We sell teaching aids to nurseries, primary schools and families. We want a floor-standing companion robot with a screen for a face, which drives up to a child, looks at it, waves and plays our lessons.

1. Volume: 3,000 a year.
2. Our lessons are laid out for a 10.1 inch, 1280 x 800 touch screen. Its centre should stand 650 to 850 mm above the floor.
3. The face turns at least 50 degrees to each side, 20 up and 10 down. The head must not sink when the power is off.
4. Two arms wave and rise forward to at least 80 degrees. They carry nothing.
5. It drives at 0.25 m/s or more, crosses carpet edges of 6 mm, and stops by itself at stairs.
6. No wider than 500 mm and no taller than 1 m. One adult carries it: 15 kg at most.
7. Four hours of use per charge. It takes our 19 V, 3.4 A adapter with a 5.5 x 2.1 plug.
8. It also parks itself on our existing dock. The dock has two sprung pins, 77 mm above the floor and 49 mm apart, and sends an infrared beam. Allow for parking 12 mm off to either side.
9. Children will push and twist the head and arms by hand. That must not break a drive.
10. Between head and body, any moving gap that admits a 5 mm rod must also admit a 12 mm rod.
11. Dry indoor rooms only.
12. School staff change the battery with a screwdriver. Our technician reaches boards and fuse without taking off head or arms.
13. Factory cost: 450 euros at most.
14. We are a plastics and electronics assembler. We can pay for plastic moulds, but not for press tools in metal, and the line has no fitters to adjust things by hand.

## Design

**What a classroom does to the robot**

I take 12 kg as the working mass, so 118 N on the floor. A child's shove is taken as 20 N at the screen's centre. That is 200 mm above the deck that carries the neck, so the neck must bear 4 N m. Arms and head will be forced past their motors, so every such joint needs a part that gives way.

**Standing, driving and looking**

1. **Four castors carry the body and two sprung wheels drive it.**
   - Two driven wheels and one rear castor would be cheaper. The front edge of support would then be the axle itself, under a head that hangs forward.
   - Driven wheels fixed rigidly among four castors would lose grip on any uneven floor.
   - So the castors set the height, and each drive hangs on a trailing arm. Its spring gives 9.8 N at 72 mm from the pivot, and the tyre stands at 40 mm: 17.6 N. With about 5 N of the drive's own weight, the tyre presses with about 23 N.
   - The pivot lies 40 ahead of the tyre's contact and 33 above the floor, so each newton of forward thrust adds 33/40 = 0.8 N of load on the tyre.

2. **Wheel motors are brushed 12 V gear motors.**
   - At 55 rpm a 106 mm tyre runs at 0.3 m/s.
   - A 6 mm edge against a 25 mm castor radius needs 0.86 of the load on the front pair. With the weight over the axle and the castors trailing, that pair carries (118 - 46) N x 146/219 = 48 N, so the edge takes 41 N. The motors can push 2 x 1.6 N m / 0.053 m = 60 N. At a friction of 0.6 the tyres pass on about 53 N.
   - Each wheel has its own 8 mm stainless axle in two 688 bearings. A loose steel dog joins it to the motor, so the gearbox feels torque only.

3. **The chassis is a 4 mm steel disc, 372 across.** It weighs about 3.1 kg and lies 80 mm above the floor. Aluminium would save 2 kg just where weight helps. The battery hangs below it.

4. **A folded steel frame carries the upper body; the torso's front and back shells bear no joint.** Load-bearing shells would save two uprights, but opening the back would then disturb shoulders and neck. Two uprights and a deck of 1.5 mm sheet hold both, and the back comes off alone by four screws.

5. **The neck turns on its own bearings.** A head set straight on a gear motor's 4 mm shaft would put 4 N m into a section of 6.3 mm³: 640 MPa. A hollow 25 mm aluminium shaft in two 6805 bearings takes it at under 4 MPa, and the head's cables run up its 15 mm bore.

6. **Shoulders and yaw share one drive set.**
   - Servos with torque limiting would take too much of a 450 euro robot. A 30 rpm gear motor, a 3:1 gear pair and a spring clutch do the same work, with the same motor, clutch and pinion at three joints.
   - Driven directly, an arm would swing at 180 degrees a second; through the gears it moves at 60.
   - The clutch grips its pinion with 157 N on two faces of 6.6 mm mean radius. At a friction of 0.2 that slips at 0.41 N m, or 1.25 at the joint: 6.5 N at a flipper's tip.
   - A 0.2 kg arm needs under 0.4 N m even if all its weight sat at the tip; the drive is rated at 0.8.

7. **The nod uses a worm.**
   - The 1.4 kg head, with its centre of mass about 60 mm ahead of the axis at full nod, needs 0.8 N m. A spur gear motor could let it sink; a self-locking worm rated at 1.5 N m holds it without power.
   - Such a worm can't be driven backwards, so two brass washers grip the head's arm under 390 N: 2 x 0.25 x 390 N x 9.5 mm = 1.85 N m, and then it slips.
   - Angle sensors sit on the joints of arms and nod, beyond the clutches. Two switches give the yaw its angle again.

8. **No finger gets trapped at the neck.** The head's slot is 57 wide at its seam and the yoke in it is 48, which leaves 4.5 a side. The yoke's cowl is round about the pitch axis, so the slot stays shut as the head nods. The pitch axis stands 678 high to keep the chin 12 or more above dish and collar.

9. **Sensors look through a black ring.** Eight obstacle sensors and the rear one of two dock receivers sit behind a polycarbonate band that is clear to infrared. Six cliff sensors look down from the chassis.

10. **Dock plates are 36 x 14 nickel-plated brass.** They stand 49 apart at 77 high, and find the pins from 15 to either side.

**Making 3,000 a year without press tools**

- Shells: injection-moulded ABS, 2.2 to 3 mm thick. Thermoforming can't form the lips, bosses and screw wells. Moulding asks for 0.6 to 1 degree of draft on bosses and screw wells, and 3 where mould halves shut on each other in windows.
- One mould makes both neck dish halves; those for arms, shoulder plates and wheels each serve both sides.
- Bearing housings and yoke: glass-filled nylon, moulded, with the seats bored afterwards.
- Gears: moulded acetal. Pinions and dogs: sintered steel. Sintering needs a press tool, which the brief rules out, so before release both have to be redrawn for machining from bar.
- Sheet metal: laser-cut and bent to an inside radius of its own thickness, with accurate holes drilled in jigs. Clinched nuts and studs replace welding.
- Shafts and pins: turned stainless steel, but aluminium for the neck shaft. Clutch hubs and pin cap: turned brass.
- Bought: six gear motors, castors, bearings, bushes, screen, cameras, computer, sensors, loudspeaker and an 11.1 V, 10 Ah pack.

**Cables**

- Looms run behind the motion board and down into the base; those of wheels and battery pass the chassis through a 28 mm grommet.
- Four cables climb the neck shaft. A tie on the board tray grips them where the twist begins, and the two that enter the head have a loop at the pitch axis.

**Assembly, from the floor up**

1. Fit sensors and castors to the chassis, then the base cover.
2. Stand the uprights, complete with shoulder drives; hang the wheel drives.
3. Add the skirt with band and dock plates, then the board tray.
4. Build the neck on its deck, and screw the deck down.
5. Fit chest, collar and neck dishes.
6. Hang the finished face on its two arms, and close the head.
7. Fit the arms, then the torso's back.
8. Strap in the battery and shut the hatch.

Nothing is set by hand: shoulders and clips fix the length of the clutches' springs, and the castors' height that of the wheels' springs.

**Check against the brief**

- Screen centre: met, 749 with the head level, 726 to 775 over the nod.
- Head: met, 60 degrees each way, 25 up, 15 down. Holding without power: to be tested with the bought worm.
- Arms: met, 90 degrees forward.
- Speed: met, 0.3 m/s. Carpet edge: met forward by calculation, to be tested on real floors. Missed backward from rest: the tyres, then unloaded, pass on 2 x 0.6 x 23 N / 1.48 = 19 N, and the rear pair needs 0.86 x (118 - 46) N x 117/219 = 33 N. The controller must turn the robot to cross edges forward.
- Stairs: missed at a slant just after a change of direction, otherwise to be tested. Braking unloads the tyres, so stopping takes about 30 mm. The front sensors see 78 mm ahead of the castors' contact, but only 34 if the castors still point forward after reversing. At full speed that would leave 4 mm, or 0.013 s, to sense the edge, so after each change of direction the controller will have to keep to 0.15 m/s until the castors have swung round. Stopping then takes 30/4 = 8 mm, which leaves 26 mm, or 0.17 s. When it backs off after driving forward, the rear sensors see only 23 mm ahead of the castors' contact, which leaves 15 mm, or 0.1 s. That is for an edge met squarely. At a slant of 30 degrees the rear castor, 40 farther out than its sensor, gets there as soon: 23 - 40 x tan 30 = 0 mm. Going forward after reversing, the front castor is 15 farther out than its sensor, so a slant of 60 degrees leaves 34 - 15 x tan 60 = 8 mm, all of which stopping takes. So front and rear sensors must move outward. How far the castors take to swing round is to be tested.
- Size: met as drawn, about 420 wide and 882 high with the head tipped back.
- Mass: 12 kg by estimate as drawn; to be weighed with the bigger base, which adds to it.
- Four hours: 111 Wh / 25 W = 4.4 h with new cells; to be tested.
- Adapter and dock: plug and plates met; self-parking to be tested.
- Forced joints: clutches fitted on arms, yaw and nod; the slip torques rest on an assumed friction, 0.2 at arms and yaw and 0.25 at the nod, and are to be tested. The nod slips above the worm's rated 1.5 N m: its maker must confirm that it bears 1.85, or the disc springs must press less.
- Finger gaps at the neck: met as drawn, 4.5 at most or 12 at least. That spares 0.5 at the slot and nothing at the chin, so the tolerances of head and yoke are still to be worked out.
- Dry rooms: met; there is no sealing against water.
- Service: met. The battery takes six screws. Four open the torso's back, to reach both boards there and the fuse, and four more the head's back, to reach the computer.
- Cost: not costed; parts and labour must be priced against the 450 euros before release. Shared drive parts, brushed motors and sheet metal without dies serve it.

Weak spots:

- The robot rocks easily. With the front castors trailing, (118 - 46) N x 73/749 = 7 N from behind at screen height lifts the rear castors, and at most 118 N x 73/749 = 12 N tips it over. That is less than the 20 N shove, so the need to stay upright under it is missed. Castors farther out need a bigger base, squarer than this to keep within 500 mm, and before release its castor places, chassis, skirt, band and cover have to be worked out: however the castors point, the edge of support must lie well over 20 N x 749/118 N = 127 mm from the centre of mass on every side. The cliff sensors must move out too, and the mass must be worked out again.
- The black band is no bumper, so what its sensors miss gets touched. That may be a small child, pushed with up to 53 N, so the need to stop at a touch is missed. Before release the skirt needs a contact strip that stops the wheels; it adds to the cost. Stopping from full speed takes about 30 mm, so it has to be worked out how far the strip must give way, and how it runs round the bigger base and leaves the dock plates free.

The model has neither change yet: it still has the smaller base with the cliff sensors in their old places, and lacks the contact strip.

design.py (build123d, millimetres) builds the pieces and their assembly, and ends with product, the parts list, where each made piece names the folder of its shop programs. Its other words: bodies: what moves as one, the first standing still; joins: how the copies of a body hold; joints: a tree, each at 0 in the pose drawn; stops: copies that meet at the end of a range; couples: gears, screws, belts and cables; followers: pushed along until they touch; rolls: how it runs on the floor; springs: their two ends; cables: drawn only; order: each copy with the way it comes from, and how far; show: about six seconds of the product at work; along: threaded on before the wire is fixed; yearly: how many are made in a year; spec: the ratings, loads, sizes and flows of such a product; drives: what moves each axis; tools: tool points with their payload. Part 1 of 5:

FILE: design.py
"""Screen-faced companion robot: two driven wheels, two flippers, and a head that turns and nods."""

import functools
import math

from build123d import *


# Mouldings
WALL = 3  # base and torso
THIN_WALL = 2.5
DRAFT = 1
PIN_DRAFT = 0.7
SEAT_DRAFT = 0.6
SHUT_DRAFT = 3  # of windows, in which the mould's halves shut on each other
INSIDE_R = THIN_WALL / 2  # where two walls meet
GATE_ROOM = 0.6  # what faces another piece's gate is relieved by this, for the vestige
SEAM = 0.3
PRESS = 0.06  # by which a seat is smaller than its bearing or bush
LAP = 3  # overlap of the lips at a seam
PILOT, BOSS, PILOT_DEPTH = 2.3, 6.5, 12  # for 2.9 screws
BIG_PILOT, BIG_BOSS, BIG_CLEAR, BIG_STEP = 2.8, 7.5, 3.9, 9  # for 3.5 screws
M3_CLEAR, M4_CLEAR = 3.4, 4.5
M3_CLINCH, M4_CLINCH, M3_STUD_HOLE, STUD_HOLE, BUSH_SEAT = 4.2, 5.4, 3, 4, 10
M3_WELL, M4_WELL = 8, 10  # floors of screw wells
WELL_WALL = 2
SHEET, THICK_SHEET = 1.5, 2  # each is bent to a radius of its own thickness

# Base
PAN_Z, PAN_FLOOR_R = 20, 186
BASE_R, CREASE_Z, SKIRT_FLARE = 200, 68, 0.4
BAND_Z, BAND_TOP, BAND_TOP_R, BAND_TOP_W = 86, 104, 190.5, 2.8
DOME_TOP, DOME_R = 162, 346
NOTCH_ANGLES, NOTCH_W, NOTCH_R, NOTCH_TOP = (35, -35), 18, 164, 42  # angles are from the front
ARCH_R, ARCH_TOP = 51, 36
ARCH_MOUTH = (32, 72)  # its width at top and floor, where an arch passes the skirt
CLIFF_WINDOW, PAN_WHEEL_WINDOW, PAN_WHEEL_Y = (30, 10), (32, 100), 3
DOCK_ANGLES, DOCK_Z, DOCK_PLATE, DOCK_PAD, DOCK_STUD = (173, -173), 77, (36, 14, 2), 0.3, 15  # the plates that meet the charging dock's pins
LEAD_TIES, LEAD_LOOP = (160, 92), (6, 5.5)  # hold the dock's leads on the pan's floor
PAN_SCREWS = [(-62, -152), (62, -152), (-128, 106), (128, 106)]
COVER_SCREWS = [(x, y) for x in (-60, 60) for y in (-74, 74)]
COVER_WINDOW = (76, 84)
SPRUE_PAD, SPRUE_PAD_D = (44, 0, 160), 8  # on the cover, inside the torso
HATCH_Y, HATCH_W, HATCH_L, HATCH_LAP = -96, 100, 142, 3
HATCH_SCREWS = [(0, HATCH_Y + y) for y in (-77, 77)]

# Chassis. It stands on four rubber-tyred castors
CHASSIS_Z, CHASSIS_T, CHASSIS_R = 80, 4, 186
CHASSIS_TOP = CHASSIS_Z + CHASSIS_T
CASTOR_SPOTS = [(-106, -95), (106, -95), (-70, 124), (70, 124)]
CASTOR_D, CASTOR_W, CASTOR_H, CASTOR_TRAIL, CASTOR_STEM = 50, 18, 70, 22, 25
M8_CLEAR = 8.5
BATTERY = (74, 132, 24)
BATTERY_Z, BATTERY_PLUG = CHASSIS_Z - BATTERY[2] - 2.8, (24, 36, -5)
STRAP_W, STRAP_END, STRAP_SCREW_X, STRAP_TAB = 56, 49, 45, 30
STRAP_SCREWS = [(x, HATCH_Y + y) for x in (-STRAP_SCREW_X, STRAP_SCREW_X) for y in (-20, 20)]
PAD = (120, 20, 4)  # squeezed to 2.8
CLIFFS, CLIFF_WAYS = [(31, 176), (116, 176), (170, 172)], [(74, -106), (112, 64), (22, 122)]  # on the left: each cliff sensor's angle and radius, and the grommet for its lead
SENSOR_R, BAND_PITCH, BAND_POST = 159, 13, 8  # each band sensor stands on two posts, the inner one on this circle
BAND_ANGLES, HOMING_ANGLE = (18, -18, 54, -54, 126, -126, 156, -156), 180
DOCK_SOCKET_Y, DOCK_SOCKET_CUT, DOCK_SOCKET_PITCH = 45, (17, 9.5), 25  # XT60
GROMMET_HOLE, GROMMET_BORE = 35, 28

# Suspension. Each drive hangs on a sprung trailing arm, which presses its tyre down with 23 N; driving forward adds 0.8 N for each newton of thrust
PIVOT_Y, PIVOT_Z, PIVOT_EAR, TRAVEL = -40, 33, 8, 9  # the travel, in degrees to each side, lifts the wheel 6 and drops it 6.5
TRAILING_T, TRAILING_HALF, TRAILING_END = 3, 18, 41
PERCH_Z, PERCH_START, PERCH_X, PERCH_SLOT, PERCH_SLOT_Y = 47, 23, 62, (7.5, 11.5), 32.9  # the tab on which the spring stands
GUIDE, GUIDE_POST, BUFFER = (71, 32), 50, (6, 12, 2)  # the buffer is stretched over the post's corners
COIL_WIRE, COIL_OD, COIL_TURNS, COIL_FREE, COIL_FITTED = 1.1, 14, 11, 49, CHASSIS_Z - PERCH_Z
HANGER_X, HANGER_W, HANGER_FRONT, HANGER_HOLE = 62, 34, -66, 4.2
HANGER_HOLES = [(x, y) for x in (-7.5, 7.5) for y in (-61, -50)]
PIVOT_D, PIVOT_HOLE, PIVOT_COLLAR, PIVOT_START = 7.96, 8, 16, 41
PIVOT_CLIP_X, PIVOT_SHOULDER = HANGER_X - HANGER_W / 2 - 1.2, HANGER_X + HANGER_W / 2 + 1  # the bushes' flanges lie between these
CLIP_T, CLIP_GROOVE = 0.7, 6  # DIN 6799

# Wheel drives: z along the axle from the robot's middle, x rearward from the axle
WHEEL_D, WHEEL_W, HALF_TRACK, RIM_D = 106, 25, 145, 96
WHEEL_WINDOW = (32, 110)
MOTOR_FACE, MOTOR_OFF, MOTOR_RING = 84, 7, 31
MOTOR_SCREWS = [(MOTOR_RING / 2 * math.cos(math.radians(a)), MOTOR_RING / 2 * math.sin(math.radians(a)) - MOTOR_OFF) for a in (30, 150, 210, 330)]
HOUSING_W, HOUSING_H, HOUSING_R, HOUSING_FOOT, HOUSING_END = 50, 38, 12, MOTOR_FACE + TRAILING_T, 130
HOUSING_SCREWS = [(x - MOTOR_OFF, y) for x in (-19.5, 19.5) for y in (-10.5, 10.5)]
HOUSING_PEGS, HOUSING_PEG, HOUSING_PEG_HOLE, MOTOR_PILOT = [(s * (HOUSING_W - THIN_WALL) / 2 - MOTOR_OFF, 0) for s in (-1, 1)], 2.4, 2.5, 12.1
SMALL_BEARING = (8, 16, 5)  # 688
AXLE_START, AXLE_HEAD_D, AXLE_HEAD_END, AXLE_SHOULDER, AXLE_END = 94, 16, 109, 110.5, 146
AXLE_FORK, AXLE_FORK_END, AXLE_FLAT_Z = 10, 105.5, 131
DOG_SPAN, DOG_FLOAT = (93, 105), 0.15
SHOULDER_D = 10  # bears on a 688's inner ring only
FLAT_8 = 3.2  # flat of an 8 mm shaft, from its axis

# Torso: height, half width, depth in front, depth behind, fullness
TORSO_ROWS = [(104, 172, 80, 96, 2.3), (132, 175, 84, 99, 2.3), (155, 176.5, 95, 108, 2.5), (175, 177, 110, 117, 2.7), (200, 177, 122, 123, 2.8), (240, 176, 130, 127, 2.8),
              (320, 173.5, 133, 128, 2.7), (420, 170, 132, 128, 2.6), (490, 167.5, 129, 125, 2.5), (530, 164.5, 122, 119, 2.4), (555, 158.5, 111, 109, 2.3), (578, 147.5, 98, 97, 2.2), (598, 131, 86, 86, 2.1)]
NECKLINE = [(-140, 532), (-120, 535), (-92, 547), (-70, 563), (-45, 579), (0, 590), (40, 592), (140, 595)]  # y, z; the rear rises, so that the back slides out under the collar
FRONT, BACK = -1, 1
TORSO_LEAN = 0.02  # draft from the seam
TORSO_SEAM = 0.9  # each half seats on the uprights, whose width scatters; the lip closes this gap
GRILLE_Z, GRILLE_R, GRILLE_PITCH, GRILLE_HOLE = 326, 49.5, 4.1, 2.2
GRILLE_Y = -129.2  # the grille's back is flat, so that the mould's pins shut off on it
LENS_Z, LENS_D, PORT_Z, PORT_D = 461, 15, 404, 22
SLOT_Z, SLOT_W, SLOT_H = 229, 130, 20
SOCKET_Y, CHEST_SENSOR_Y, CHEST_SENSOR_X = -122, -116, 20
SLOT_SEAT_Y, SLOT_SENSOR_Y, SLOT_SENSOR_X = -117, -111, 78
BLIND_T, LENS_EYE, PORT_EYE = 2, 4, 6
BAFFLE_Y, BAFFLE, BOX_SCREW, BOX_DEPTH, SPEAKER_CUT, SPEAKER_PITCH = -119, 110, 43, 46, 73, 63
PANEL_Z, PANEL, PANEL_Y, SWITCH_X, SWITCH_HOLE, JACK_X = 205, (72, 38), 112, -14, 20, 18
VENT_ROWS, VENT, VENT_PITCH = (290, 480), (3, 36), 9

# Collar: its section from the neckline to the ring, as shares of the way in and of the way up
COLLAR_RING, COLLAR_TOP = (112, 87), 607
COLLAR_SECTION = [(0, 0), (0.02, 0.09), (0.08, 0.18), (0.26, 0.27), (0.44, 0.38), (0.62, 0.51), (0.81, 0.64), (0.93, 0.76), (0.98, 0.88), (1, 1)]
COLLAR_REBATE, COLLAR_OPENING = (108, 84), (103, 79)
BOW_Z, BOW_Y, BOW_W, BOW_H, BOW_LEAN = 596, -87.2, 31, 20, 8
BOW_PANEL, BOW_SINK = [(5.5, -2.5), (12, -6), (12, 6), (5.5, 2.5)], 0.5  # sunk in each wing, inside its rim
BOW_BOSS, BOW_PEG_X, BOW_PEG = 6, 9, 3
DISH_POST, DISH_HOLE, DISH_BEVEL, DISH_CLEAR = 40, 68, 2.5, 1.4
DISH_SCREWS = [(-68, -32), (68, -32)]

# Frame
WEB_X, WEB_HALF, FLANGE_X, FLANGE_SPAN = 110, 50, 128, (98, 533)
FOOT_X, FOOT_HALF, FOOT_SCREW, FOOT_STUD = 90, 44, (98, 34), 10
EAR_X, EAR_END, FRONT_EARS, REAR_EARS = 146, 153, (175, 465), (235, 435)
WEB_WINDOWS, WEB_WINDOW = (150, 250, 350), (56, 80)
DECK_Z, DECK_HALF, DECK_LIP = 548, (116, 62), 14
DECK_TOP = DECK_Z + SHEET
DISH_Z = DECK_TOP + DISH_POST
DECK_WAYS, WAY_HOLE, WAY_BORE = [(58, 12), (-58, 12)], 12, 9
TRAY_Z, TRAY_H, TRAY_SCREW = 335, 130, (121, 50)
TIE_X, TIE_Y, TIE_LOOP, TIE_STRAP = -24, 120, (10, 11), (2.5, 1)  # on the tray's tongue
BOARD_T, BOARD_R, BOARD_HOLE, BOARD_POST = 1.6, 3, 3.2, 8
MOTION_BOARD, MOTION_HOLES = (150, 110), [(x, s * y) for x, y in ((-71, 51), (0, 37), (71, 51)) for s in (-1, 1)]
POWER_BOARD, POWER_HOLES, POWER_X = (124, 40), [(x, y) for x in (-58, 58) for y in (-16, 16)], -97

# Shoulders and arms: z along the shaft from the robot's middle, y up from the shaft
SHOULDER_Z = 503
ARM_TOP, ARM_WIDEST, ARM_TIP = 36, -34, -191
ARM_HALF = 58
ARM_X, ARM_SPLAY = 170, 2
ARM_BAND, ARM_STEP, ARM_SEAT, ARM_CROWN, ARM_CROWN_Y = (3.5, 17.5), 10, 13, 36, -88  # levels out from ARM_X
ARM_WALL = 2.2
ARM_NOTCH = 8  # in the inner shell's rim, under the cover's gate
PLATE_X, PLATE_BACK, PLATE_HALF, PLATE_TIP = 168, 155, 50, -125
PLATE_SCREWS = [(-35, -32), (35, -32), (0, -95)]
BUSH_X = 152
MODULE, PINION_TEETH, GEAR_TEETH, BACKLASH, GEAR_W = 1, 20, 60, 0.2, 8
CENTRES = MODULE * (PINION_TEETH + GEAR_TEETH) / 2 + 0.15  # wide by the scatter of the holes in the sheet
RATIO = GEAR_TEETH // PINION_TEETH
SMALL_MOTOR_PITCH, PINION_OUT = 17, 5.8
SHAFT_START, SHAFT_STEP, SHAFT_BODY, SHAFT_END = 99, 106, (112.7, 150.8), 186
INNER_JOURNAL, SHAFT_D, OUTER_JOURNAL, GEAR_FLAT, ARM_FLAT = 7.96, 12, 9.96, 5, 4
GEAR_X = WEB_X + PINION_OUT
POT_EAR, POT_T, POT_FLANGE = 13, 7, 1.5

# Slip clutch in each pinion: z from the motor's face. 157 N on two faces of 6.6 mm mean radius, at a friction of 0.2, slip at 0.41 N m, or 1.25 N m at the joint
CLUTCH_D, CLUTCH_FLANGE, CLUTCH_NOSE, CLUTCH_BARREL, CLUTCH_FLATS, CLUTCH_BORE = 16, 1.5, 3.7, 7.9, 6.5, 4.2
SPRING_WIRE, SPRING_OD, SPRING_COILS, SPRING_FREE, SPRING_FITTED = 2, 14, 3, 18.5, 13.5
PINION_BORE, PINION_SEAT, HUB_SET_Z = 10, 9.9, 9.5  # the hub's set screw lies under the pinion
WASHER_T, SMALL_SHAFT_END = 1.6, 12
HUB_D, HUB_FLAT, HUB_SOCKET_END = 4.06, 1.53, SMALL_SHAFT_END + 1  # slides onto a 4 mm D shaft
SPRING_Z = PINION_OUT + GEAR_W + THICK_SHEET
CLUTCH_CLIP_Z = SPRING_Z + SPRING_FITTED + WASHER_T
CLUTCH_END = CLUTCH_CLIP_Z + 2.6

# Neck
NECK_BEARING = (25, 37, 7)  # 6805
NECK_LOW, NECK_SCREW = 520, 20
NECK_SHAFT_SPAN, NECK_BORE, NECK_COLLAR, NECK_FLATS = (516.5, 591), 15, 28.5, 21
CIRCLIP_Z, CIRCLIP_GROOVE, CIRCLIP_T = 518.7, 23.9, 1.2
YAW_GEAR_Z, FINGER_T, FINGER_R = 552.5, 1.2, 48
LUG_T, YAW_LUG, PITCH_LUG = 2.6, (22, 14), (18.5, 22)  # the hard stops: radius, and degrees to each side
OVERRUN, PITCH_OVERRUN = 2.5, 1  # degrees from the end of a range to its hard stop
LIMIT_R, LIMIT_OFFSET, LIMIT_PITCH = 50, 9.6, 9.5
YOKE_Z, YOKE_HALF, YOKE_CROWN, YOKE_X, YOKE_BOSS_X = 561, 17, 26, 24, 45
COWL_FRONT, COWL_BACK = (60, 84), (50, 96)  # radius about the pitch axis, and degrees up from below
YOKE_SHAFT_SCREWS, YOKE_SCREW = (571, 583), (32, 660.5)
YOKE_CABLE_Z = 644.5
PITCH_Z = 678  # at this height the chin stays 12 or more from dish and collar, so that it traps no finger
WORM_SCREWS = [(-9, -25), (9, -25)]
PIN_END, PIN_FLATS, PIN_FLATS_X, FRICTION_D = 57.5, 6, 45.5, 30
ARM_SEAT_X, DISC_X = PIN_FLATS_X + THICK_SHEET, PIN_FLATS_X + 3 * THICK_SHEET
DISC_OD, DISC_ID, DISC_T, DISC_FITTED, DISCS = 16, 8.2, 0.6, 0.74, 5  # in series, each down from 1.05: 390 N, and 5 % less for 0.1 of wear. At a friction of 0.25 the head slips at 1.85 N m
CAP_X, CAP_D, CAP_T, CAP_BORE, CAP_EDGE = DISC_X + DISCS * DISC_FITTED, 12, 2, 8.2, 0.3
DRIVE_PIN_START, DRIVE_PIN_HEAD, DRIVE_PIN_HEAD_END, DRIVE_PIN_BORE_END, DRIVE_PIN_SETS = 24.5, 13, 38.5, 35.5, (27.6, 33)
WORM_PILOT, KEY_HOLE = 10.05, 4.3
IDLE_PIN_START, IDLE_PIN_STEP, POT_POST = 6.5, 14.5, 7.5
IDLE_KEY, IDLE_FLAT, IDLE_PIN_END = 7, 2.8, ARM_SEAT_X + THICK_SHEET - 0.2  # the D that clocks the angle sensor to the head
SWING_HALF, SWING_END, SWING_SCREW = 22, 68, (60, 13)

# Head, about the pitch axis. Rows: y, half width, bulge of the sides, top, fall of the brow, bottom, rise of the chin, upper and lower corner radius
FACE_Y, BEZEL_BACK, HEAD_SEAM = -86, -72, -15
BEZEL_ROWS = [(FACE_Y, 121.5, 0.3, 184, 34, -38, 13, 3, 24), (-76, 125.5, 0.5, 189.5, 36, -42.5, 16, 4, 28), (BEZEL_BACK, 125.8, 0.5, 190, 36, -43, 16, 4, 28)]
HEAD_FRONT_ROWS = [(BEZEL_BACK, 125.5, 0.5, 189.7, 36, -42.7, 16, 4.5, 28), (-53, 131, 4.5, 190, 36, -45, 16.5, 7, 30), (-34, 135, 7, 190.3, 36, -47.3, 17, 10, 33), (HEAD_SEAM, 136.5, 8, 190.6, 36, -48, 17, 12, 35)]
HEAD_BACK_ROWS = [HEAD_FRONT_ROWS[-1], (10, 134, 8, 186, 34, -45, 17, 22, 40), (34, 125, 8, 176, 31, -35, 17, 32, 44), (55, 109, 7, 162, 27, -19, 16, 38, 44), (70, 88, 6, 144, 21, 2, 12, 36, 38)]
HEAD_WALL = 2.8
SCREEN, SCREEN_Z, SCREEN_R, LEDGE_Y = (217, 136), 71, 10, -79.1
BEVEL, BEVEL_R = (232, 157), 18
GLASS, DISPLAY, DISPLAY_R = (231, 151, 1.1), (229, 149, 4.6), 1.5
GASKET_T, GASKET_FITTED, GASKET_WINDOW = 1, 0.7, (218, 137, 10.5)  # a foam frame lies on each side of the display's rim
GLASS_Y = LEDGE_Y + GASKET_FITTED
STRIP, STRIP_Z, STRIP_SINK = (96, 19), 166, 2
STRIP_LENSES, STRIP_LENS, STRIP_PINHOLES = (-38, 13, 38), 13, [(-24, -5), (-24, 5)]
BROW_X, BROW_Z, BROW_D = 86, 160, 15
MIC_Z, MIC_HOLE, MIC_SINK = -25, 3, 1
BEZEL_SCREWS = [(-62, 163), (62, 163), (-80, -18), (80, -18)]
CARRIER_Y = BEZEL_BACK + THIN_WALL
HEAD_POSTS, HEAD_POST = [(x, z) for x in (-78, 78) for z in (34, 118)], 50
COMPUTER, COMPUTER_HOLES, COMPUTER_Z = (100, 72), [(x, y) for x in (-46, 46) for y in (-32, 32)], 92
NECK_GAP, NECK_FRONT, NECK_BACK = 57, -45, 48  # the slot is this wide at the seam, and narrows to both ends
CAMERA_SCREW_X, RIBBON_Z = 25, 40
SINK, SINK_FINS = (40, 40, 12), 8

WORM_BOX_L, WORM_BOX_W, WORM_BOX_H, WORM_END = 46, 32, 25, 14.5  # the end is measured from the shaft
WORM_CAN, WORM_CAN_L, WORM_BOSS, WORM_BOSS_H = 24.4, 31, 10, 0.8
WORM_SHAFT, WORM_OUT, WORM_FLAT, WORM_FLAT_L = 6, 14, 5.5, 11
WORM_HX, WORM_HY, WORM_DEEP = 33, 18, 5  # its M3 holes
LIMIT_L, LIMIT_H, LIMIT_T, LIMIT_BELOW, LIMIT_HOLE = 19.8, 10.2, 6.4, 2.9, 2.35  # the limit switch's case
LIMIT_HX, LIMIT_HY, LIMIT_REACH, LIMIT_LIFT, LIMIT_WIDE = -8.6, 7.6, 16, 12.5, 3.6  # its lever
LIMIT_PX, LIMIT_PD = -2.5, 2  # its plunger
LIMIT_TX, LIMIT_TERM_W, LIMIT_TERM_L, LIMIT_TERM_T, LIMIT_EYE = (-8, 0.8, 8), 3.2, 6.4, 0.5, 1.6  # its terminals
MIC_D, MIC_H, MIC_FELT, MIC_PORT, MIC_PITCH, MIC_PAD, MIC_PAD_T = 6, 2.7, 4.4, 0.8, 2.2, 1.3, 0.2
TAG_L, TAG_T, TAG_WASHER, LOCK_WASHER, M4_NUT = 12, 0.5, 0.8, 0.9, 3.2
M3_PENNY, M4_PENNY = (3.2, 9, 0.8), (4.3, 12, 1)  # ISO 7093
CASTOR_HEAD, CASTOR_CUP, CASTOR_T, CASTOR_KING, CASTOR_HUB, CASTOR_PIN = 36, 4, 2, 12, 22, 6
CASTOR_AXLE = (CASTOR_TRAIL, 0, CASTOR_D / 2 - CASTOR_H)
CLIFF_BODY, CLIFF_EAR, CLIFF_EAR_T, CLIFF_PITCH = (29.5, 13, 13.5), 7.5, 1.5, 37
DOCK_SOCKET, DOCK_SOCKET_OUT, DOCK_POLE = (34, 16, 3), 11, 3.6
CAMERA_T, BROW_L, CHIP_H = CARRIER_Y - FACE_Y - STRIP_SINK - THIN_WALL, 9, 2

# Where the cables meet the bought parts
WHEEL_MOTOR_PLUG, SMALL_MOTOR_PLUG, BAND_PLUG, CLIFF_PLUG = (0, -MOTOR_OFF - 11, -64.3), (0, -8, -68), (0, 11, BOARD_T + 3), (0, 12.5, 5)
POT_LEAD, SPEAKER_TAG, SWITCH_TAB = (0, -12, -POT_T / 2), (0, -31, -21.5), (0, 3.5, -22)

# Sockets on the boards, each from its board's middle
POWER_PLUGS = {"battery": (-22, 11), "motion": (-46, 10), "switch": (-2, 11), "thermistor": (33, -16), "status": (21, -15), "charger": (55, 7), "dock": (55, -5.5), "feed": (17, 15)}
MOTION_PLUGS = {"left wheel": (-55, -47), "band": (-31, -47), "power": (-3, -47), "beacon": (15, -47), "cliff": (32, -47), "right wheel": (55, -47),
                "left shoulder": (-55, 47), "left limit": (-40, 47), "pitch": (-30, 47), "pitch angle": (-19, 47), "yaw": (-4, 47), "head power": (13, 47), "head data": (27, 47), "right limit": (40, 47), "right shoulder": (55, 47),
                "left angle": (-69, 25), "presence": (-69, 5), "status": (-69, -14), "right angle": (69, 25), "range": (69, 5), "speaker": (69, -20), "feed": (50, 17), "homing": (-46, 8)}
COMPUTER_PLUGS = {"depth camera": (0, 30), "brow camera": (30, 30), "lamp": (-30, 30), "microphone": (-30, -30), "power": (34, -30), "data": (20, -30), "antenna": (-42, 0)}
SOCKET_H = 6

LEFT_ARM, RIGHT_ARM, ARM_RANGE = 65, 0, (-30, 90)
YAW, YAW_RANGE = -5, (-60, 60)
PITCH, PITCH_RANGE = 11, (-25, 15)  # positive looks down

UP, DOWN = (Align.CENTER, Align.CENTER, Align.MIN), (Align.CENTER, Align.CENTER, Align.MAX)
SIDES = (1, -1)  # the robot's left, at +x, and its right
X, Y, Z = Vector(1, 0, 0), Vector(0, 1, 0), Vector(0, 0, 1)


def slope(angle):
    return math.tan(math.radians(angle))


def across(y, z=0, x=0):
    """The plane at y that is drawn in x and z; its normal points to the front."""
    return Plane((x, y, z), X, -Y)


def outward(side, z):
    """A frame at that height whose z points out to the side, with y up."""
    return Rot(0, 0, 90 - 90 * side) * Pos(0, 0, z) * Plane.YZ.location


def peg(at, way, d, length, draft=PIN_DRAFT):
    """A round boss or pin, d across at its tip, that widens along way."""
    plane = Plane(at, z_dir=way)
    return Solid.make_cone(d / 2, d / 2 + length * slope(draft), length, plane) if draft else Solid.make_cylinder(d / 2, length, plane)


def bore(at, way, d, length):
    return peg(at, way, d, length, 0)


def pilot(at, way, length, d=PILOT):
    """A cored hole for a self-tapping screw, from its mouth along way."""
    return peg(at, way, d + 0.1, length, -SEAT_DRAFT)


def well_wall(at, way, d, length):
    """The outside of a screw well whose floor lies at `at` and whose mouth looks along way."""
    return peg(at, way, d + 2 * WELL_WALL, length, DRAFT)


def well_room(at, way, d, length):
    return peg(Vector(at) + way * THIN_WALL, way, d, length, DRAFT)


def prism(plane, face, length, draft=PIN_DRAFT):
    """A face drawn out along the plane's normal, widening by the draft."""
    with BuildPart() as drawn:
        extrude(plane * face, amount=length, dir=plane.z_dir, taper=-draft)
    return drawn.part


def slot_face(length, width):
    with BuildSketch() as slot:
        SlotOverall(max(length, width), min(length, width), rotation=90 * (width > length))
    return slot.face()


def round_face(length, width, radius):
    with BuildSketch() as rounded:
        RectangleRounded(length, width, radius)
    return rounded.face()


def ellipse(a, b, z):
    return Wire([Edge.make_ellipse(a, b, Plane.XY.offset(z))])


def curved_lug(z, r, half, t, length):
    """A wall along an arc, half degrees to each side of +x, that widens downward from its tip at z."""
    with BuildSketch() as tip:
        SlotArc(Edge.make_circle(r, start_angle=-half, end_angle=half), t)
    return prism(Plane((0, 0, z), X, -Z), tip.face(), length, SEAT_DRAFT)


def d_bore(d, flat, z0, z1, draft=0, flats=1):
    """A hole along z with a flat toward +y, or one on each side, which widens from z0 by the draft."""
    with BuildPart() as hole:
        with BuildSketch(Plane.XY.offset(z0)):
            Circle(d / 2)
            with Locations(*[(0, s * (flat + d / 2)) for s in SIDES[:flats]]):
                Rectangle(d, d, mode=Mode.SUBTRACT)
        extrude(amount=abs(z1 - z0), dir=Z * (z1 - z0), taper=-draft)
    return hole.part


def turned(*corners):
    """A solid of revolution about z from the corners (r, z) of its section; a third number rounds that corner."""
    section = Face(Wire.make_polygon([(r, 0, z) for r, z, *_ in corners]))
    for r, z, radius in (corner for corner in corners if len(corner) > 2):
        section = section.fillet_2d(radius, section.vertices().sort_by_distance((r, 0, z))[:1])
    return Solid.revolve(section, 360, Axis.Z)


def bend(start, end, out, up, t):
    """The right-angle bend at a sheet's edge: start to end lie on its inner face, it runs on along out and turns toward up."""
    start, end = Vector(start), Vector(end)
    centre, middle = start + up * t, (out - up).normalized()
    arcs = [Edge.make_three_point_arc(centre - up * r, centre + middle * r, centre + out * r) for r in (t, 2 * t)]
    ends = [Edge.make_line(centre + way * t, centre + way * 2 * t) for way in (-up, out)]
    return Solid.extrude(Face(Wire([arcs[0], ends[1], arcs[1], ends[0]])), end - start)


def blend(rows, count):
    """Rows at even steps on a smooth curve through the given ones, which never overshoots them."""
    steps = [math.hypot(b[0] - a[0], max(abs(v - u) for u, v in zip(a[1:], b[1:]))) for a, b in zip(rows, rows[1:])]
    rates = [[(v - u) / h for u, v in zip(a, b)] for a, b, h in zip(rows, rows[1:], steps)]
    slopes = [rates[0], *([2 * p * q / (p + q) if p * q > 0 else 0 for p, q in zip(a, b)] for a, b in zip(rates, rates[1:])), rates[-1]]
    out = []
    for i in range(count):
        s, k = i * sum(steps) / (count - 1), 0
        while k < len(steps) - 1 and s > steps[k]:
            s, k = s - steps[k], k + 1
        t, h = s / steps[k], steps[k]
        out.append([(1 + 2 * t) * (1 - t) ** 2 * a + t * (1 - t) ** 2 * h * p + t * t * (3 - 2 * t) * b + t * t * (t - 1) * h * q for a, b, p, q in zip(rows[k], rows[k + 1], slopes[k], slopes[k + 1])])
    return out


def row_at(rows, first):
    """The row, between the given ones, that begins with that value."""
    a, b = next(((a, b) for a, b in zip(rows, rows[1:]) if first <= b[0]), rows[-2:])
    return [u + (v - u) * (first - a[0]) / (b[0] - a[0]) for u, v in zip(a, b)]


def grid(length, width):
    return [(x * length / 2, y * width / 2) for x in (-1, 1) for y in (-1, 1)]


def gear_face(teeth, spread=180):
    """Involute teeth of 20 degrees, one of them on +y; they stand within spread of it, and the rest of the rim is plain."""
    pitch = MODULE * teeth / 2
    base, tip, root = pitch * math.cos(math.radians(20)), pitch + MODULE, pitch - 1.25 * MODULE
    involute = lambda r: math.tan(math.acos(base / r)) - math.acos(base / r)
    half = lambda r: (math.pi * MODULE - BACKLASH) / 4 / pitch + involute(pitch) - involute(max(r, base))
    point = lambda r, a: Vector(-r * math.sin(a), r * math.cos(a), 0)
    low = max(base, root)
    turns = [2 * math.pi * k / teeth for k in range(-teeth // 2, teeth // 2) if abs(360 * k / teeth) <= spread]
    edges = []
    for a, following in zip(turns, [*turns[1:], turns[0] + 2 * math.pi]):
        for side in (-1, 1):
            edges.append(Edge.make_three_point_arc(*(point(r, a + side * half(r)) for r in (low, pitch, tip))))
            if low > root:
                edges.append(Edge.make_line(*(point(r, a + side * half(r)) for r in (root, low))))
        edges.append(Edge.make_line(point(tip, a - half(tip)), point(tip, a + half(tip))))
        edges.append(Edge.make_three_point_arc(point(root, a + half(root)), point(root, (a + following) / 2), point(root, following - half(root))))
    outline = Face(Wire(edges))
    return outline if outline.normal_at().Z > 0 else -outline


# ---------------------------------------------------------------- base


def pan_body(wall=0.0):
    with BuildPart() as body:
        with BuildSketch(Plane.XZ) as section:
            with BuildLine():
                floor, crease, top = (PAN_FLOOR_R - 0.6 * wall, PAN_Z + wall), (BASE_R - wall, CREASE_Z), BAND_Z + (wall > 0)
                ThreePointArc(floor, (BASE_R - 4.5 - wall, 44 + wall / 3), crease)
                Polyline(crease, (BASE_R + SKIRT_FLARE - wall, top), (0, top), (0, floor[1]), floor)
            make_face()
            fillet(section.vertices().group_by(Axis.Y)[0].sort_by(Axis.X)[-1], 6 - wall)
        revolve(axis=Axis.Z)
    return body.part


def arch_mouth(x, y):
    """Cuts the skirt off square where a castor's arch grazes it, so that no feather edge is left."""
    top, floor = (width / 2 for width in ARCH_MOUTH)
    section = Wire.make_polygon([(math.hypot(x, y), u, z) for u, z in ((-floor, PAN_Z), (-floor, 0), (floor, 0), (floor, PAN_Z), (top, ARCH_TOP), (-top, ARCH_TOP))])
    return Rot(0, 0, math.degrees(math.atan2(y, x))) * Solid.extrude(Face(section), (2 * ARCH_R, 0, 0))


def pan_pockets():
    """What is open from below: castor arches, cliff sensor notches and screw wells."""
    arches = [peg((x, y, ARCH_TOP), -Z, 2 * ARCH_R, ARCH_TOP, SHUT_DRAFT) + arch_mouth(x, y) for x, y in CASTOR_SPOTS]
    notches = [Rot(0, 0, a) * prism(Plane((0, -NOTCH_R - 25, NOTCH_TOP), X, -Z), round_face(NOTCH_W, 50, 2), NOTCH_TOP, SHUT_DRAFT) for a in NOTCH_ANGLES]
    return arches + notches + [well_room((x, y, CHASSIS_Z), -Z, M4_WELL, CHASSIS_Z) for x, y in PAN_SCREWS]


CLIFF_PLACES = [Rot(0, 0, s * angle) * Pos(0, -r) for angle, r in CLIFFS for s in SIDES]


def dock_place(angle):
    """On a contact plate's pad, with z pointing out of the skirt and y up."""
    lean = SKIRT_FLARE / (BAND_Z - CREASE_Z)
    return Rot(0, 0, angle) * Plane((0, -BASE_R - DOCK_PAD - lean * (DOCK_Z - CREASE_Z), DOCK_Z), X, (0, -1, -lean)).location


def dock_pad(angle):
    """A flat for the contact plate, under a ledge that keeps it from turning."""
    (length, height, t), half = DOCK_PLATE, DOCK_PLATE[0] / 2 + 1
    face = lambda z: BASE_R + DOCK_PAD + SKIRT_FLARE * (z - CREASE_Z) / (BAND_Z - CREASE_Z)
    ledge = DOCK_Z + height / 2 + 0.1
    section = [(BASE_R - 2, CREASE_Z), (face(CREASE_Z), CREASE_Z), (face(ledge), ledge), (face(ledge) + t - 0.5, ledge), (face(BAND_Z) + t - 0.5, BAND_Z), (BASE_R - 2, BAND_Z)]
    return Rot(0, 0, angle) * Solid.extrude(Face(Wire.make_polygon([(-half, -r, z) for r, z in section])), (2 * half, 0, 0))


def pan_moulding():
    with BuildPart() as room:
        add(pan_body(WALL))
        add([well_wall((x, y, CHASSIS_Z), -Z, M4_WELL, CHASSIS_Z) for x, y in PAN_SCREWS], mode=Mode.SUBTRACT)
        add([peg((x, y, PAN_Z + 11), -Z, BOSS, 11) for x, y in HATCH_SCREWS], mode=Mode.SUBTRACT)
    with BuildPart() as pan:
        add([pan_body(), *map(dock_pad, DOCK_ANGLES)])
        add(room.part, mode=Mode.SUBTRACT)
        add(pan_pockets(), mode=Mode.SUBTRACT)
        with BuildSketch(Plane.XY.offset(PAN_Z)):
            with Locations((-HALF_TRACK, PAN_WHEEL_Y), (HALF_TRACK, PAN_WHEEL_Y)):
                RectangleRounded(*PAN_WHEEL_WINDOW, 8)
            with Locations(*CLIFF_PLACES):
                RectangleRounded(*CLIFF_WINDOW, 3)
            with Locations(*[(s * (LEAD_LOOP[0] + TIE_STRAP[1]) / 2, y) for y in LEAD_TIES for s in SIDES]):
                Rectangle(TIE_STRAP[1] + 0.6, TIE_STRAP[0] + 1)
            with Locations((0, HATCH_Y)):
                RectangleRounded(HATCH_W, HATCH_L, 8)
        extrude(amount=WALL, mode=Mode.SUBTRACT)
        add([bore((x, y, CHASSIS_Z), -Z, M4_CLEAR, WALL) for x, y in PAN_SCREWS], mode=Mode.SUBTRACT)
        add([pilot((x, y, PAN_Z), Z, 9.5) for x, y in HATCH_SCREWS], mode=Mode.SUBTRACT)
    return pan.part


def make_base_pan():
    with BuildPart() as pan:
        add(pan_moulding())
        add([dock_place(a) * bore((0, 0, 1), -Z, M4_CLEAR, 2 * WALL) for a in DOCK_ANGLES], mode=Mode.SUBTRACT)
    return pan.part


def make_dock_plate():
    """Wide enough to find the dock's pin from 15 to either side. Its stud is clinched in, and so can't turn."""
    with BuildPart() as plate:
        with BuildSketch():
            RectangleRounded(*DOCK_PLATE[:2], 2)
            Circle(STUD_HOLE / 2, mode=Mode.SUBTRACT)
        extrude(amount=DOCK_PLATE[2])
    return plate.part


def make_base_band():
    """Black, and clear to infrared. Its lip stands inside the pan's rim."""
    lip = BASE_R + 0.1 - WALL
    with BuildPart() as band:
        add(turned((BASE_R - 0.5, BAND_Z), (BASE_R - 0.55, BAND_Z + 1.6), (BAND_TOP_R, BAND_TOP), (BAND_TOP_R - BAND_TOP_W, BAND_TOP), (lip - 1.9, BAND_Z + 3), (lip - 1.7, BAND_Z - LAP), (lip - 0.2, BAND_Z - LAP), (lip, BAND_Z)))
    return band.part


def dome(wall=0.0):
    """All that lies under the base cover's crown, or wall below it."""
    r, centre, rim = DOME_R - wall, DOME_TOP - DOME_R, 240
    height = lambda x: centre + math.sqrt(r * r - x * x)
    with BuildPart() as crown:
        with BuildSketch(Plane.XZ):
            with BuildLine():
                ThreePointArc((0, height(0)), (rim / 2, height(rim / 2)), (rim, height(rim)))
                Polyline((rim, height(rim)), (rim, 0), (0, 0), (0, height(0)))
            make_face()
        revolve(axis=Axis.Z)
    return crown.part


def cover_pockets():
    """What is open from above, inside the torso: screw wells, the uprights' windows and the cable window."""
    wells = [well_room((x, y, CHASSIS_TOP), Z, M4_WELL, DOME_TOP) for x, y in COVER_SCREWS]
    middle, width = (FOOT_X + FLANGE_X) / 2, FLANGE_X - FOOT_X + 5
    windows = [prism(Plane((x, 0, BAND_TOP + 8)), round_face(width, 2 * WEB_HALF + 5, 3), 60, SHUT_DRAFT) for x in (-middle, middle)]
    return wells + windows + [prism(Plane.XY.offset(DOME_TOP - 15), round_face(*COVER_WINDOW, 12), 20, SHUT_DRAFT)]


def make_base_cover():
    edge, lip = BAND_TOP_R - 0.5, BAND_TOP_R - 3.1
    groove = [(lip, BAND_TOP + GATE_ROOM), (edge - 0.85, BAND_TOP + GATE_ROOM), (edge - 0.7, BAND_TOP)]  # over the band's gates, however it is turned
    with BuildPart() as room:
        add(dome(WALL))
        add(turned((0, 0), (lip - 1.6, 0), (lip - 1.6, BAND_TOP - LAP), (lip - 1.9, BAND_TOP + 4), (lip - 1.9, DOME_TOP), (0, DOME_TOP)), mode=Mode.INTERSECT)
        add([well_wall((x, y, CHASSIS_TOP), Z, M4_WELL, DOME_TOP) for x, y in COVER_SCREWS], mode=Mode.SUBTRACT)
    with BuildPart() as cover:
        add(dome())
        add(turned((0, CHASSIS_TOP - 1), (100, CHASSIS_TOP - 1), (lip - 5, BAND_TOP - LAP), (lip - 0.2, BAND_TOP - LAP), *groove, (edge, BAND_TOP), (edge - 2, DOME_TOP + 1), (0, DOME_TOP + 1)), mode=Mode.INTERSECT)
        add(peg(SPRUE_PAD, -Z, SPRUE_PAD_D, WALL, SHUT_DRAFT))
        add(room.part, mode=Mode.SUBTRACT)
        add(cover_pockets(), mode=Mode.SUBTRACT)
        add([bore((x, y, CHASSIS_TOP), Z, M4_CLEAR, WALL) for x, y in COVER_SCREWS], mode=Mode.SUBTRACT)
    return cover.part


def make_battery_hatch():
    with BuildPart() as hatch:
        with BuildSketch(Plane.XY.offset(PAN_Z)):
            with Locations((0, HATCH_Y)):
                RectangleRounded(HATCH_W + 2 * HATCH_LAP, HATCH_L + 24, 22)
            with Locations(*HATCH_SCREWS):
                Circle(M3_CLEAR / 2, mode=Mode.SUBTRACT)
        extrude(amount=-THIN_WALL)
        with BuildSketch(Plane.XY.offset(PAN_Z)):  # rim that stands in the opening
            with Locations((0, HATCH_Y)):
                RectangleRounded(HATCH_W - 0.8, HATCH_L - 0.8, 7.6)
                RectangleRounded(HATCH_W - 3.8, HATCH_L - 3.8, 6.1, mode=Mode.SUBTRACT)
        extrude(amount=THIN_WALL)
    return hatch.part


def on_circle(angle, r):
    return r * math.sin(math.radians(angle)), -r * math.cos(math.radians(angle))


def spots(frames, places):
    """The x and y in the robot of these places of each frame."""
    return [tuple((frame * Pos(x, y)).position)[:2] for frame in frames for x, y in places]


BAND_PLACES = [Rot(0, 0, a) * Pos(0, -SENSOR_R) for a in (*BAND_ANGLES, HOMING_ANGLE)]
BAND_HOLES, CLIFF_HOLES = [(0, 0), (0, -BAND_PITCH)], [(s * CLIFF_PITCH / 2, 0) for s in SIDES]
HANGERS, GUIDES = [Pos(s * HANGER_X, 0) for s in SIDES], [(s * GUIDE[0], GUIDE[1]) for s in SIDES]
DOCK_SOCKET_SCREWS = [(s * DOCK_SOCKET_PITCH / 2, DOCK_SOCKET_Y) for s in SIDES]
FOOT_HOLES = grid(2 * FOOT_SCREW[0], 2 * FOOT_SCREW[1])
CHASSIS_M4 = [*PAN_SCREWS, *COVER_SCREWS, *spots(HANGERS, HANGER_HOLES)]
CHASSIS_M3 = [*STRAP_SCREWS, *GUIDES, *DOCK_SOCKET_SCREWS, *spots(BAND_PLACES, BAND_HOLES), *spots(CLIFF_PLACES, CLIFF_HOLES)]
CHASSIS_WAYS = [(s * x, y) for x, y in CLIFF_WAYS for s in SIDES]


def make_chassis():
    with BuildPart() as chassis:
        with BuildSketch(Plane.XY.offset(CHASSIS_Z)):
            Circle(CHASSIS_R)
            Circle(GROMMET_HOLE / 2, mode=Mode.SUBTRACT)
            with Locations((-HALF_TRACK, 0), (HALF_TRACK, 0)):
                RectangleRounded(*WHEEL_WINDOW, 4, mode=Mode.SUBTRACT)
            with Locations((0, DOCK_SOCKET_Y)):
                RectangleRounded(*DOCK_SOCKET_CUT, 1, mode=Mode.SUBTRACT)
            for places, d in ((CASTOR_SPOTS, M8_CLEAR), (FOOT_HOLES, M4_CLEAR), (CHASSIS_M4, 4), (CHASSIS_M3, 3), (CHASSIS_WAYS, WAY_HOLE)):
                with Locations(*places):
                    Circle(d / 2, mode=Mode.SUBTRACT)
        extrude(amount=CHASSIS_T)
    return chassis.part


def clip_groove(z0, z1):
    return turned((CLIP_GROOVE / 2, z0), (5, z0), (5, z1), (CLIP_GROOVE / 2, z1))


def make_battery_strap():
    side, end, t = BATTERY[0] / 2 + 0.5, BATTERY[1] / 2 + 0.5, SHEET
    low, high, half = BATTERY_Z + t, CHASSIS_Z - 2 * t, STRAP_W / 2
    with BuildPart() as strap:
        with BuildSketch(Plane.XY.offset(BATTERY_Z)):
            Rectangle(2 * (side - t), STRAP_W)
            Rectangle(STRAP_TAB, 2 * (end - t))
        extrude(amount=-t)
        for s in (-1, 1):
            add(bend((s * (side - t), -half, BATTERY_Z), (s * (side - t), half, BATTERY_Z), s * X, Z, t))
            with Locations((s * (side + t / 2), 0, low)):
                Box(t, STRAP_W, high - low, align=UP)
            add(bend((s * (side + t), -half, high), (s * (side + t), half, high), Z, s * X, t))
            with Locations((s * (side + 2 * t + STRAP_END) / 2, 0, CHASSIS_Z)):
                Box(STRAP_END - side - 2 * t, STRAP_W, t, align=DOWN)
            add(bend((-STRAP_TAB / 2, s * (end - t), BATTERY_Z), (STRAP_TAB / 2, s * (end - t), BATTERY_Z), s * Y, Z, t))
            with Locations((0, s * (end + t / 2), low)):
                Box(STRAP_TAB, t, 8, align=UP)
        add([bore((x, y - HATCH_Y, CHASSIS_Z), -Z, M3_CLEAR, t) for x, y in STRAP_SCREWS], mode=Mode.SUBTRACT)
    return strap.part


def make_foam_pad():
    with BuildPart() as pad:
        with BuildSketch():
            RectangleRounded(*PAD[:2], 2)
        extrude(amount=PAD[2])
    return pad.part


def bare_board(size, holes):
    with BuildPart() as board:
        with BuildSketch():
            RectangleRounded(*size, BOARD_R)
            with Locations(*holes):
                Circle(BOARD_HOLE / 2, mode=Mode.SUBTRACT)
        extrude(amount=BOARD_T)
    return board.part


def make_power_board():
    return bare_board(POWER_BOARD, POWER_HOLES)


def make_motion_board():
    return bare_board(MOTION_BOARD, MOTION_HOLES)


# ---------------------------------------------------------------- suspension and wheel drives


def make_hanger():
    """A fork under the chassis, whose two bushes carry a trailing arm's pin."""
    t, back, low = THICK_SHEET, PIVOT_Y + PIVOT_EAR, PIVOT_Z - PIVOT_EAR
    edge, under = HANGER_W / 2 - 2 * t, CHASSIS_Z - t
    with BuildPart() as hanger:
        with BuildSketch(Plane.XY.offset(under)):
            with Locations((0, (HANGER_FRONT + back) / 2)):
                Rectangle(2 * edge, back - HANGER_FRONT)
            with Locations(*HANGER_HOLES):
                Circle(HANGER_HOLE / 2, mode=Mode.SUBTRACT)
        extrude(amount=t)
        for s in SIDES:
            add(bend((s * edge, HANGER_FRONT, under), (s * edge, back, under), s * X, -Z, t))
            with BuildSketch(Plane.YZ.offset(s * (HANGER_W - t) / 2)) as leg:
                Polygon((HANGER_FRONT, under - t), (HANGER_FRONT, under - 6 * t), (PIVOT_Y - PIVOT_EAR + 1, low), (back, low), (back, under - t), align=None)
                fillet(leg.vertices().filter_by(lambda v: v.Y < under - 2 * t), 6)
                with Locations((PIVOT_Y, PIVOT_Z)):
                    Circle(BUSH_SEAT / 2, mode=Mode.SUBTRACT)
            extrude(amount=t / 2, both=True)
    return hanger.part


def make_left_trailing_arm():
    """Carries motor and axle housing. At the top of its travel its tail lies against the chassis; at the bottom, its perch on the guide's buffer."""
    t, axle, step = TRAILING_T, WHEEL_D / 2, PERCH_START - 4
    top, low, knee = axle + TRAILING_HALF, axle - TRAILING_HALF, PERCH_Z + t
    front, ear = PIVOT_Y - PIVOT_EAR, PIVOT_Z - PIVOT_EAR
    over_pivot = PIVOT_Z + (CHASSIS_Z - PIVOT_Z) / math.cos(math.radians(TRAVEL))  # where the line of the tail passes
    tail = [(PIVOT_Y + (over_pivot - top) / slope(TRAVEL), top), (TRAILING_END, over_pivot - (TRAILING_END - PIVOT_Y) * slope(TRAVEL))]
    with BuildPart() as arm:
        with BuildSketch(Plane.YZ.offset(MOTOR_FACE)) as plate:
            Polygon((front, ear), (PIVOT_Y + 5, ear), (PIVOT_Y + 18, low), (step, low), (step, knee), (TRAILING_END, knee), *tail[::-1], (PIVOT_Y + 9, top), (front, PIVOT_Z + 7), align=None)
            fillet(plate.vertices().filter_by(lambda v: v.X < 0), 7)
            fillet(plate.vertices().filter_by(lambda v: v.X > 0 and v.Y != knee), 3)
            with Locations((PIVOT_Y, PIVOT_Z)):
                Circle(PIVOT_HOLE / 2, mode=Mode.SUBTRACT)
            for places, d in (([(0, 0)], MOTOR_PILOT), ([(y, x) for x, y in MOTOR_SCREWS] + HOUSING_SCREWS, M3_CLEAR), (HOUSING_PEGS, HOUSING_PEG_HOLE)):
                with Locations(*[(y, axle + z) for y, z in places]):
                    Circle(d / 2, mode=Mode.SUBTRACT)
        extrude(amount=t)
        add(bend((MOTOR_FACE, PERCH_START, knee), (MOTOR_FACE, TRAILING_END, knee), -Z, -X, t))
        with BuildSketch(Plane.XY.offset(PERCH_Z)) as perch:
            with Locations(((PERCH_X + MOTOR_FACE - t) / 2, (PERCH_START + TRAILING_END) / 2)):
                Rectangle(MOTOR_FACE - t - PERCH_X, TRAILING_END - PERCH_START)
            fillet(perch.vertices().group_by(Axis.X)[0], 3)
            with Locations((GUIDE[0], PERCH_SLOT_Y)):
                SlotOverall(*PERCH_SLOT[::-1], rotation=90, mode=Mode.SUBTRACT)
        extrude(amount=-t)
    return arm.part


def make_right_trailing_arm():
    with BuildPart() as arm:
        add(mirror(make_left_trailing_arm(), Plane.YZ, mode=Mode.PRIVATE))
    return arm.part


PIVOT_END, PIVOT_GROOVE = HOUSING_FOOT - 0.3, (PIVOT_CLIP_X - CLIP_T - 0.1, PIVOT_CLIP_X)
PIVOT_PROFILE = [(PIVOT_D / 2 - 0.5, PIVOT_START), (PIVOT_D / 2, PIVOT_START + 0.5), (PIVOT_D / 2, PIVOT_SHOULDER), (PIVOT_COLLAR / 2, PIVOT_SHOULDER),
                 (PIVOT_COLLAR / 2, MOTOR_FACE), (PIVOT_D / 2, MOTOR_FACE), (PIVOT_D / 2, PIVOT_END - 0.4), (PIVOT_D / 2 - 0.4, PIVOT_END)]


def make_pivot_pin():
    """A screw draws its collar against the trailing arm."""
    with BuildPart() as pin:
        add(turned((0, PIVOT_START), *PIVOT_PROFILE, (0, PIVOT_END)))
        add([clip_groove(*PIVOT_GROOVE), tapped_end(PIVOT_END, -1, 4, 9, 3.3)], mode=Mode.SUBTRACT)
    return pin.part


def make_wheel_spring():
    return make_ring(COIL_OD - 2 * COIL_WIRE, COIL_OD, COIL_FITTED)


def housing_room(wall):
    mouth = Plane((-MOTOR_OFF, 0, HOUSING_FOOT))
    return prism(mouth, round_face(HOUSING_W - 2 * wall, HOUSING_H - 2 * wall, HOUSING_R - wall), AXLE_SHOULDER + THIN_WALL - wall - HOUSING_FOOT, -DRAFT)

def housing_reliefs():
    """Core the screw bosses out from the far side."""
    return [peg((x, y, HOUSING_FOOT + PILOT_DEPTH), Z, 3.6, 16) for x, y in HOUSING_SCREWS]


def make_axle_housing(stock=0):
    """stock is what the mould leaves in the bearing seats, to be bored out."""
    seat, foot, roof = SMALL_BEARING[1], HOUSING_FOOT, AXLE_SHOULDER + THIN_WALL
    with BuildPart() as housing:
        add(housing_room(0))
        add(housing_room(THIN_WALL), mode=Mode.SUBTRACT)
        add([peg((x, y, foot), Z, BOSS, roof - 1 - foot, SEAT_DRAFT) for x, y in HOUSING_SCREWS])
        add(peg((0, 0, HOUSING_END), -Z, seat + 5.4, HOUSING_END - roof + 1, DRAFT))
        with Locations(*[(x, y, foot) for x, y in HOUSING_PEGS]):  # line it up with the motor's pilot
            add(turned((0, 0), (HOUSING_PEG / 2, 0), (HOUSING_PEG / 2, -1.4), (HOUSING_PEG / 2 - 0.4, -1.8), (0, -1.8)))
        for angle, reach in ((0, 16), (90, 17), (180, 28), (270, 17)):  # gussets
            foot_face = Wire.make_polygon([(9, -1, roof - 1), (reach, -1, roof - 1), (reach, 1, roof - 1), (9, 1, roof - 1)])
            top_face = Wire.make_polygon([(9, -0.7, HOUSING_END - 2), (11.5, -0.7, HOUSING_END - 2), (11.5, 0.7, HOUSING_END - 2), (9, 0.7, HOUSING_END - 2)])
            add(Rot(0, 0, angle) * Solid.make_loft([foot_face, top_face], ruled=True))
        add(bearing_seats(SMALL_BEARING, AXLE_SHOULDER, HOUSING_END, seat - 1.6, stock), mode=Mode.SUBTRACT)
        add([*housing_reliefs(), *(pilot((x, y, foot), Z, PILOT_DEPTH) for x, y in HOUSING_SCREWS)], mode=Mode.SUBTRACT)
    return housing.part


def bearing_seat(bearing, stock):
    """The corners (r, depth) of a seat with its lead-in."""
    r = (bearing[1] - PRESS) / 2
    return [(r + 0.4, 0), (r - stock / 2, 0.4 + stock / 2), (r - stock, bearing[2])]


def bearing_seats(bearing, low, high, between, stock):
    """The bore for two bearings, each with its shoulder; it is narrowest in the middle."""
    half = [*bearing_seat(bearing, stock), (between / 2 + 0.15, bearing[2])]
    return turned((0, low), *((r, low + z) for r, z in half), (between / 2, (low + high) / 2), *((r, high - z) for r, z in half[::-1]), (0, high))


def flat_cut(flat, z0, z1, side=1):
    return Solid.make_box(40, 10, z1 - z0, Plane((-20, flat if side > 0 else -flat - 10, z0)))


def tapped_end(z, way, d, depth, core):
    """A blind thread from z along way, with the drill's hole and point behind it."""
    r = core / 2
    return turned((0, z), (d / 2, z), (d / 2, z + way * depth), (r, z + way * depth), (r, z + way * (depth + 3)), (0, z + way * (depth + 3 + r * slope(31))))


def socket_bore(z0, z1):
    """Takes a 6 mm motor shaft."""
    return turned((0, z0), (3.4, z0), (3.01, z0 + 0.4), (3.01, z1), (2.9, z1), (2.9, z1 + 0.6), (0, z1 + 0.6 + 2.9 * slope(31)))


AXLE_PROFILE = [(AXLE_HEAD_D / 2 - 0.5, AXLE_START), (AXLE_HEAD_D / 2, AXLE_START + 0.5), (AXLE_HEAD_D / 2, AXLE_HEAD_END), (SHOULDER_D / 2, AXLE_HEAD_END), (SHOULDER_D / 2, AXLE_SHOULDER), (4, AXLE_SHOULDER), (4, AXLE_END - 0.5), (3.5, AXLE_END)]


def make_axle():
    """Its bearings alone locate it; the dog lies in its fork."""
    with BuildPart() as axle:
        add(turned((0, AXLE_START), *AXLE_PROFILE, (0, AXLE_END)))
        with Locations((0, 0, AXLE_FORK_END)):
            Box(2 * AXLE_HEAD_D, AXLE_FORK, AXLE_HEAD_D, align=DOWN, mode=Mode.SUBTRACT)
        add(tapped_end(AXLE_END, -1, 4, 9, 3.3), mode=Mode.SUBTRACT)
        add([flat_cut(FLAT_8, AXLE_FLAT_Z, AXLE_END, side) for side in SIDES], mode=Mode.SUBTRACT)
    return axle.part


def dog_face(inset=0.0):
    return round_face(AXLE_HEAD_D - 2 - 2 * inset, AXLE_FORK - 2 * (DOG_FLOAT + inset), 0.8 - inset)


def dog_bore(z0, z1):
    """Slides onto a 6 mm D shaft."""
    return d_bore(6.06, 2.53, z0, z1)


def make_axle_dog():
    """Keyed to the motor's shaft, it floats in the axle's fork, so that only torque reaches the gearbox."""
    start, end = DOG_SPAN
    with BuildPart() as dog:
        extrude(Plane.XY.offset(start) * dog_face(), amount=end - 0.5 - start)
        extrude(Plane.XY.offset(end - 0.5) * dog_face(0.2), amount=0.5, taper=40)  # lead-in, with a land for the punch
        add(dog_bore(start, end), mode=Mode.SUBTRACT)
    return dog.part


def rim_outline():
    """The rim's outside, with the ridge that keys the tyre."""
    r, half = RIM_D / 2, WHEEL_W / 2
    return [(r - 0.2, HALF_TRACK - half), (r, HALF_TRACK - 1), (r + 1.5, HALF_TRACK - 1), (r + 1.5, HALF_TRACK + 1), (r, HALF_TRACK + 1), (r - 0.2, HALF_TRACK + half)]


def make_wheel_hub():
    r, half, web, nose, top = RIM_D / 2 - THIN_WALL, WHEEL_W / 2, THIN_WALL / 2, HOUSING_END + 0.2, AXLE_END + THIN_WALL
    with BuildPart() as hub:
        add(turned((0, nose), (5.2, nose), (5.2, nose + 0.8), (6.8, nose + 0.8), (7, HALF_TRACK - web, INSIDE_R), (r, HALF_TRACK - web, INSIDE_R), (r + 0.2, HALF_TRACK - half), *rim_outline(),
                   (r + 0.2, HALF_TRACK + half), (r, HALF_TRACK + web, INSIDE_R), (7, HALF_TRACK + web, INSIDE_R), (6.8, top), (0, top)))
        spoke = Solid.make_loft([Wire.make_polygon([(6, -w, z), (r + 1, -w, z), (r + 1, w, z), (6, w, z)]) for w, z in ((0.7, HALF_TRACK - half + 2), (0.9, HALF_TRACK))], ruled=True)
        with PolarLocations(0, 6):
            add(spoke)
        add(d_bore(8.02, FLAT_8 + 0.01, AXLE_END, AXLE_FLAT_Z, SEAT_DRAFT, 2), mode=Mode.SUBTRACT)
        add(turned((0, nose), (4.5, nose), (4.2, nose + 0.4), (4.2, AXLE_FLAT_Z + 0.3), (0, AXLE_FLAT_Z + 0.3)), mode=Mode.SUBTRACT)
        add(bore((0, 0, AXLE_END), Z, M4_CLEAR, THIN_WALL), mode=Mode.SUBTRACT)
    return hub.part


def make_tyre():
    r, half = WHEEL_D / 2, WHEEL_W / 2
    with BuildPart() as tyre:
        add(turned(*rim_outline(), (r - 2.5, HALF_TRACK + half), (r - 0.2, HALF_TRACK + half - 2.5), (r, HALF_TRACK), (r - 0.2, HALF_TRACK - half + 2.5), (r - 2.5, HALF_TRACK - half)))
        with PolarLocations(r + 0.3, 20, 9):  # tread
            add([peg((0, 0, HALF_TRACK + s * 2), s * Z, 3, half, 1.5) for s in (-1, 1)], mode=Mode.SUBTRACT)
    return tyre.part


# ---------------------------------------------------------------- frame

POT_HOLES = [(-POT_EAR, 0), (POT_EAR, 0)]
ARM_MOTOR_HOLES = [(s * SMALL_MOTOR_PITCH / 2, -CENTRES) for s in (-1, 1)]


def upright_flange(y, ears, holes):
    inner, (low, high) = WEB_X + 2 * SHEET, FLANGE_SPAN
    with BuildPart() as flange:
        with BuildSketch(across(y)) as outline:
            steps = [point for z in ears for point in ((FLANGE_X, z - 22), (EAR_END, z - 8), (EAR_END, z + 8), (FLANGE_X, z + 22))]
            Polygon((inner, low), (FLANGE_X, low), *steps, (FLANGE_X, high), (inner, high), align=None)
            fillet(outline.vertices().filter_by(lambda v: v.X > inner + 1), 3)
            for place, d in holes:
                with Locations(place):
                    Circle(d / 2, mode=Mode.SUBTRACT)
        extrude(amount=SHEET)
    return flange.part
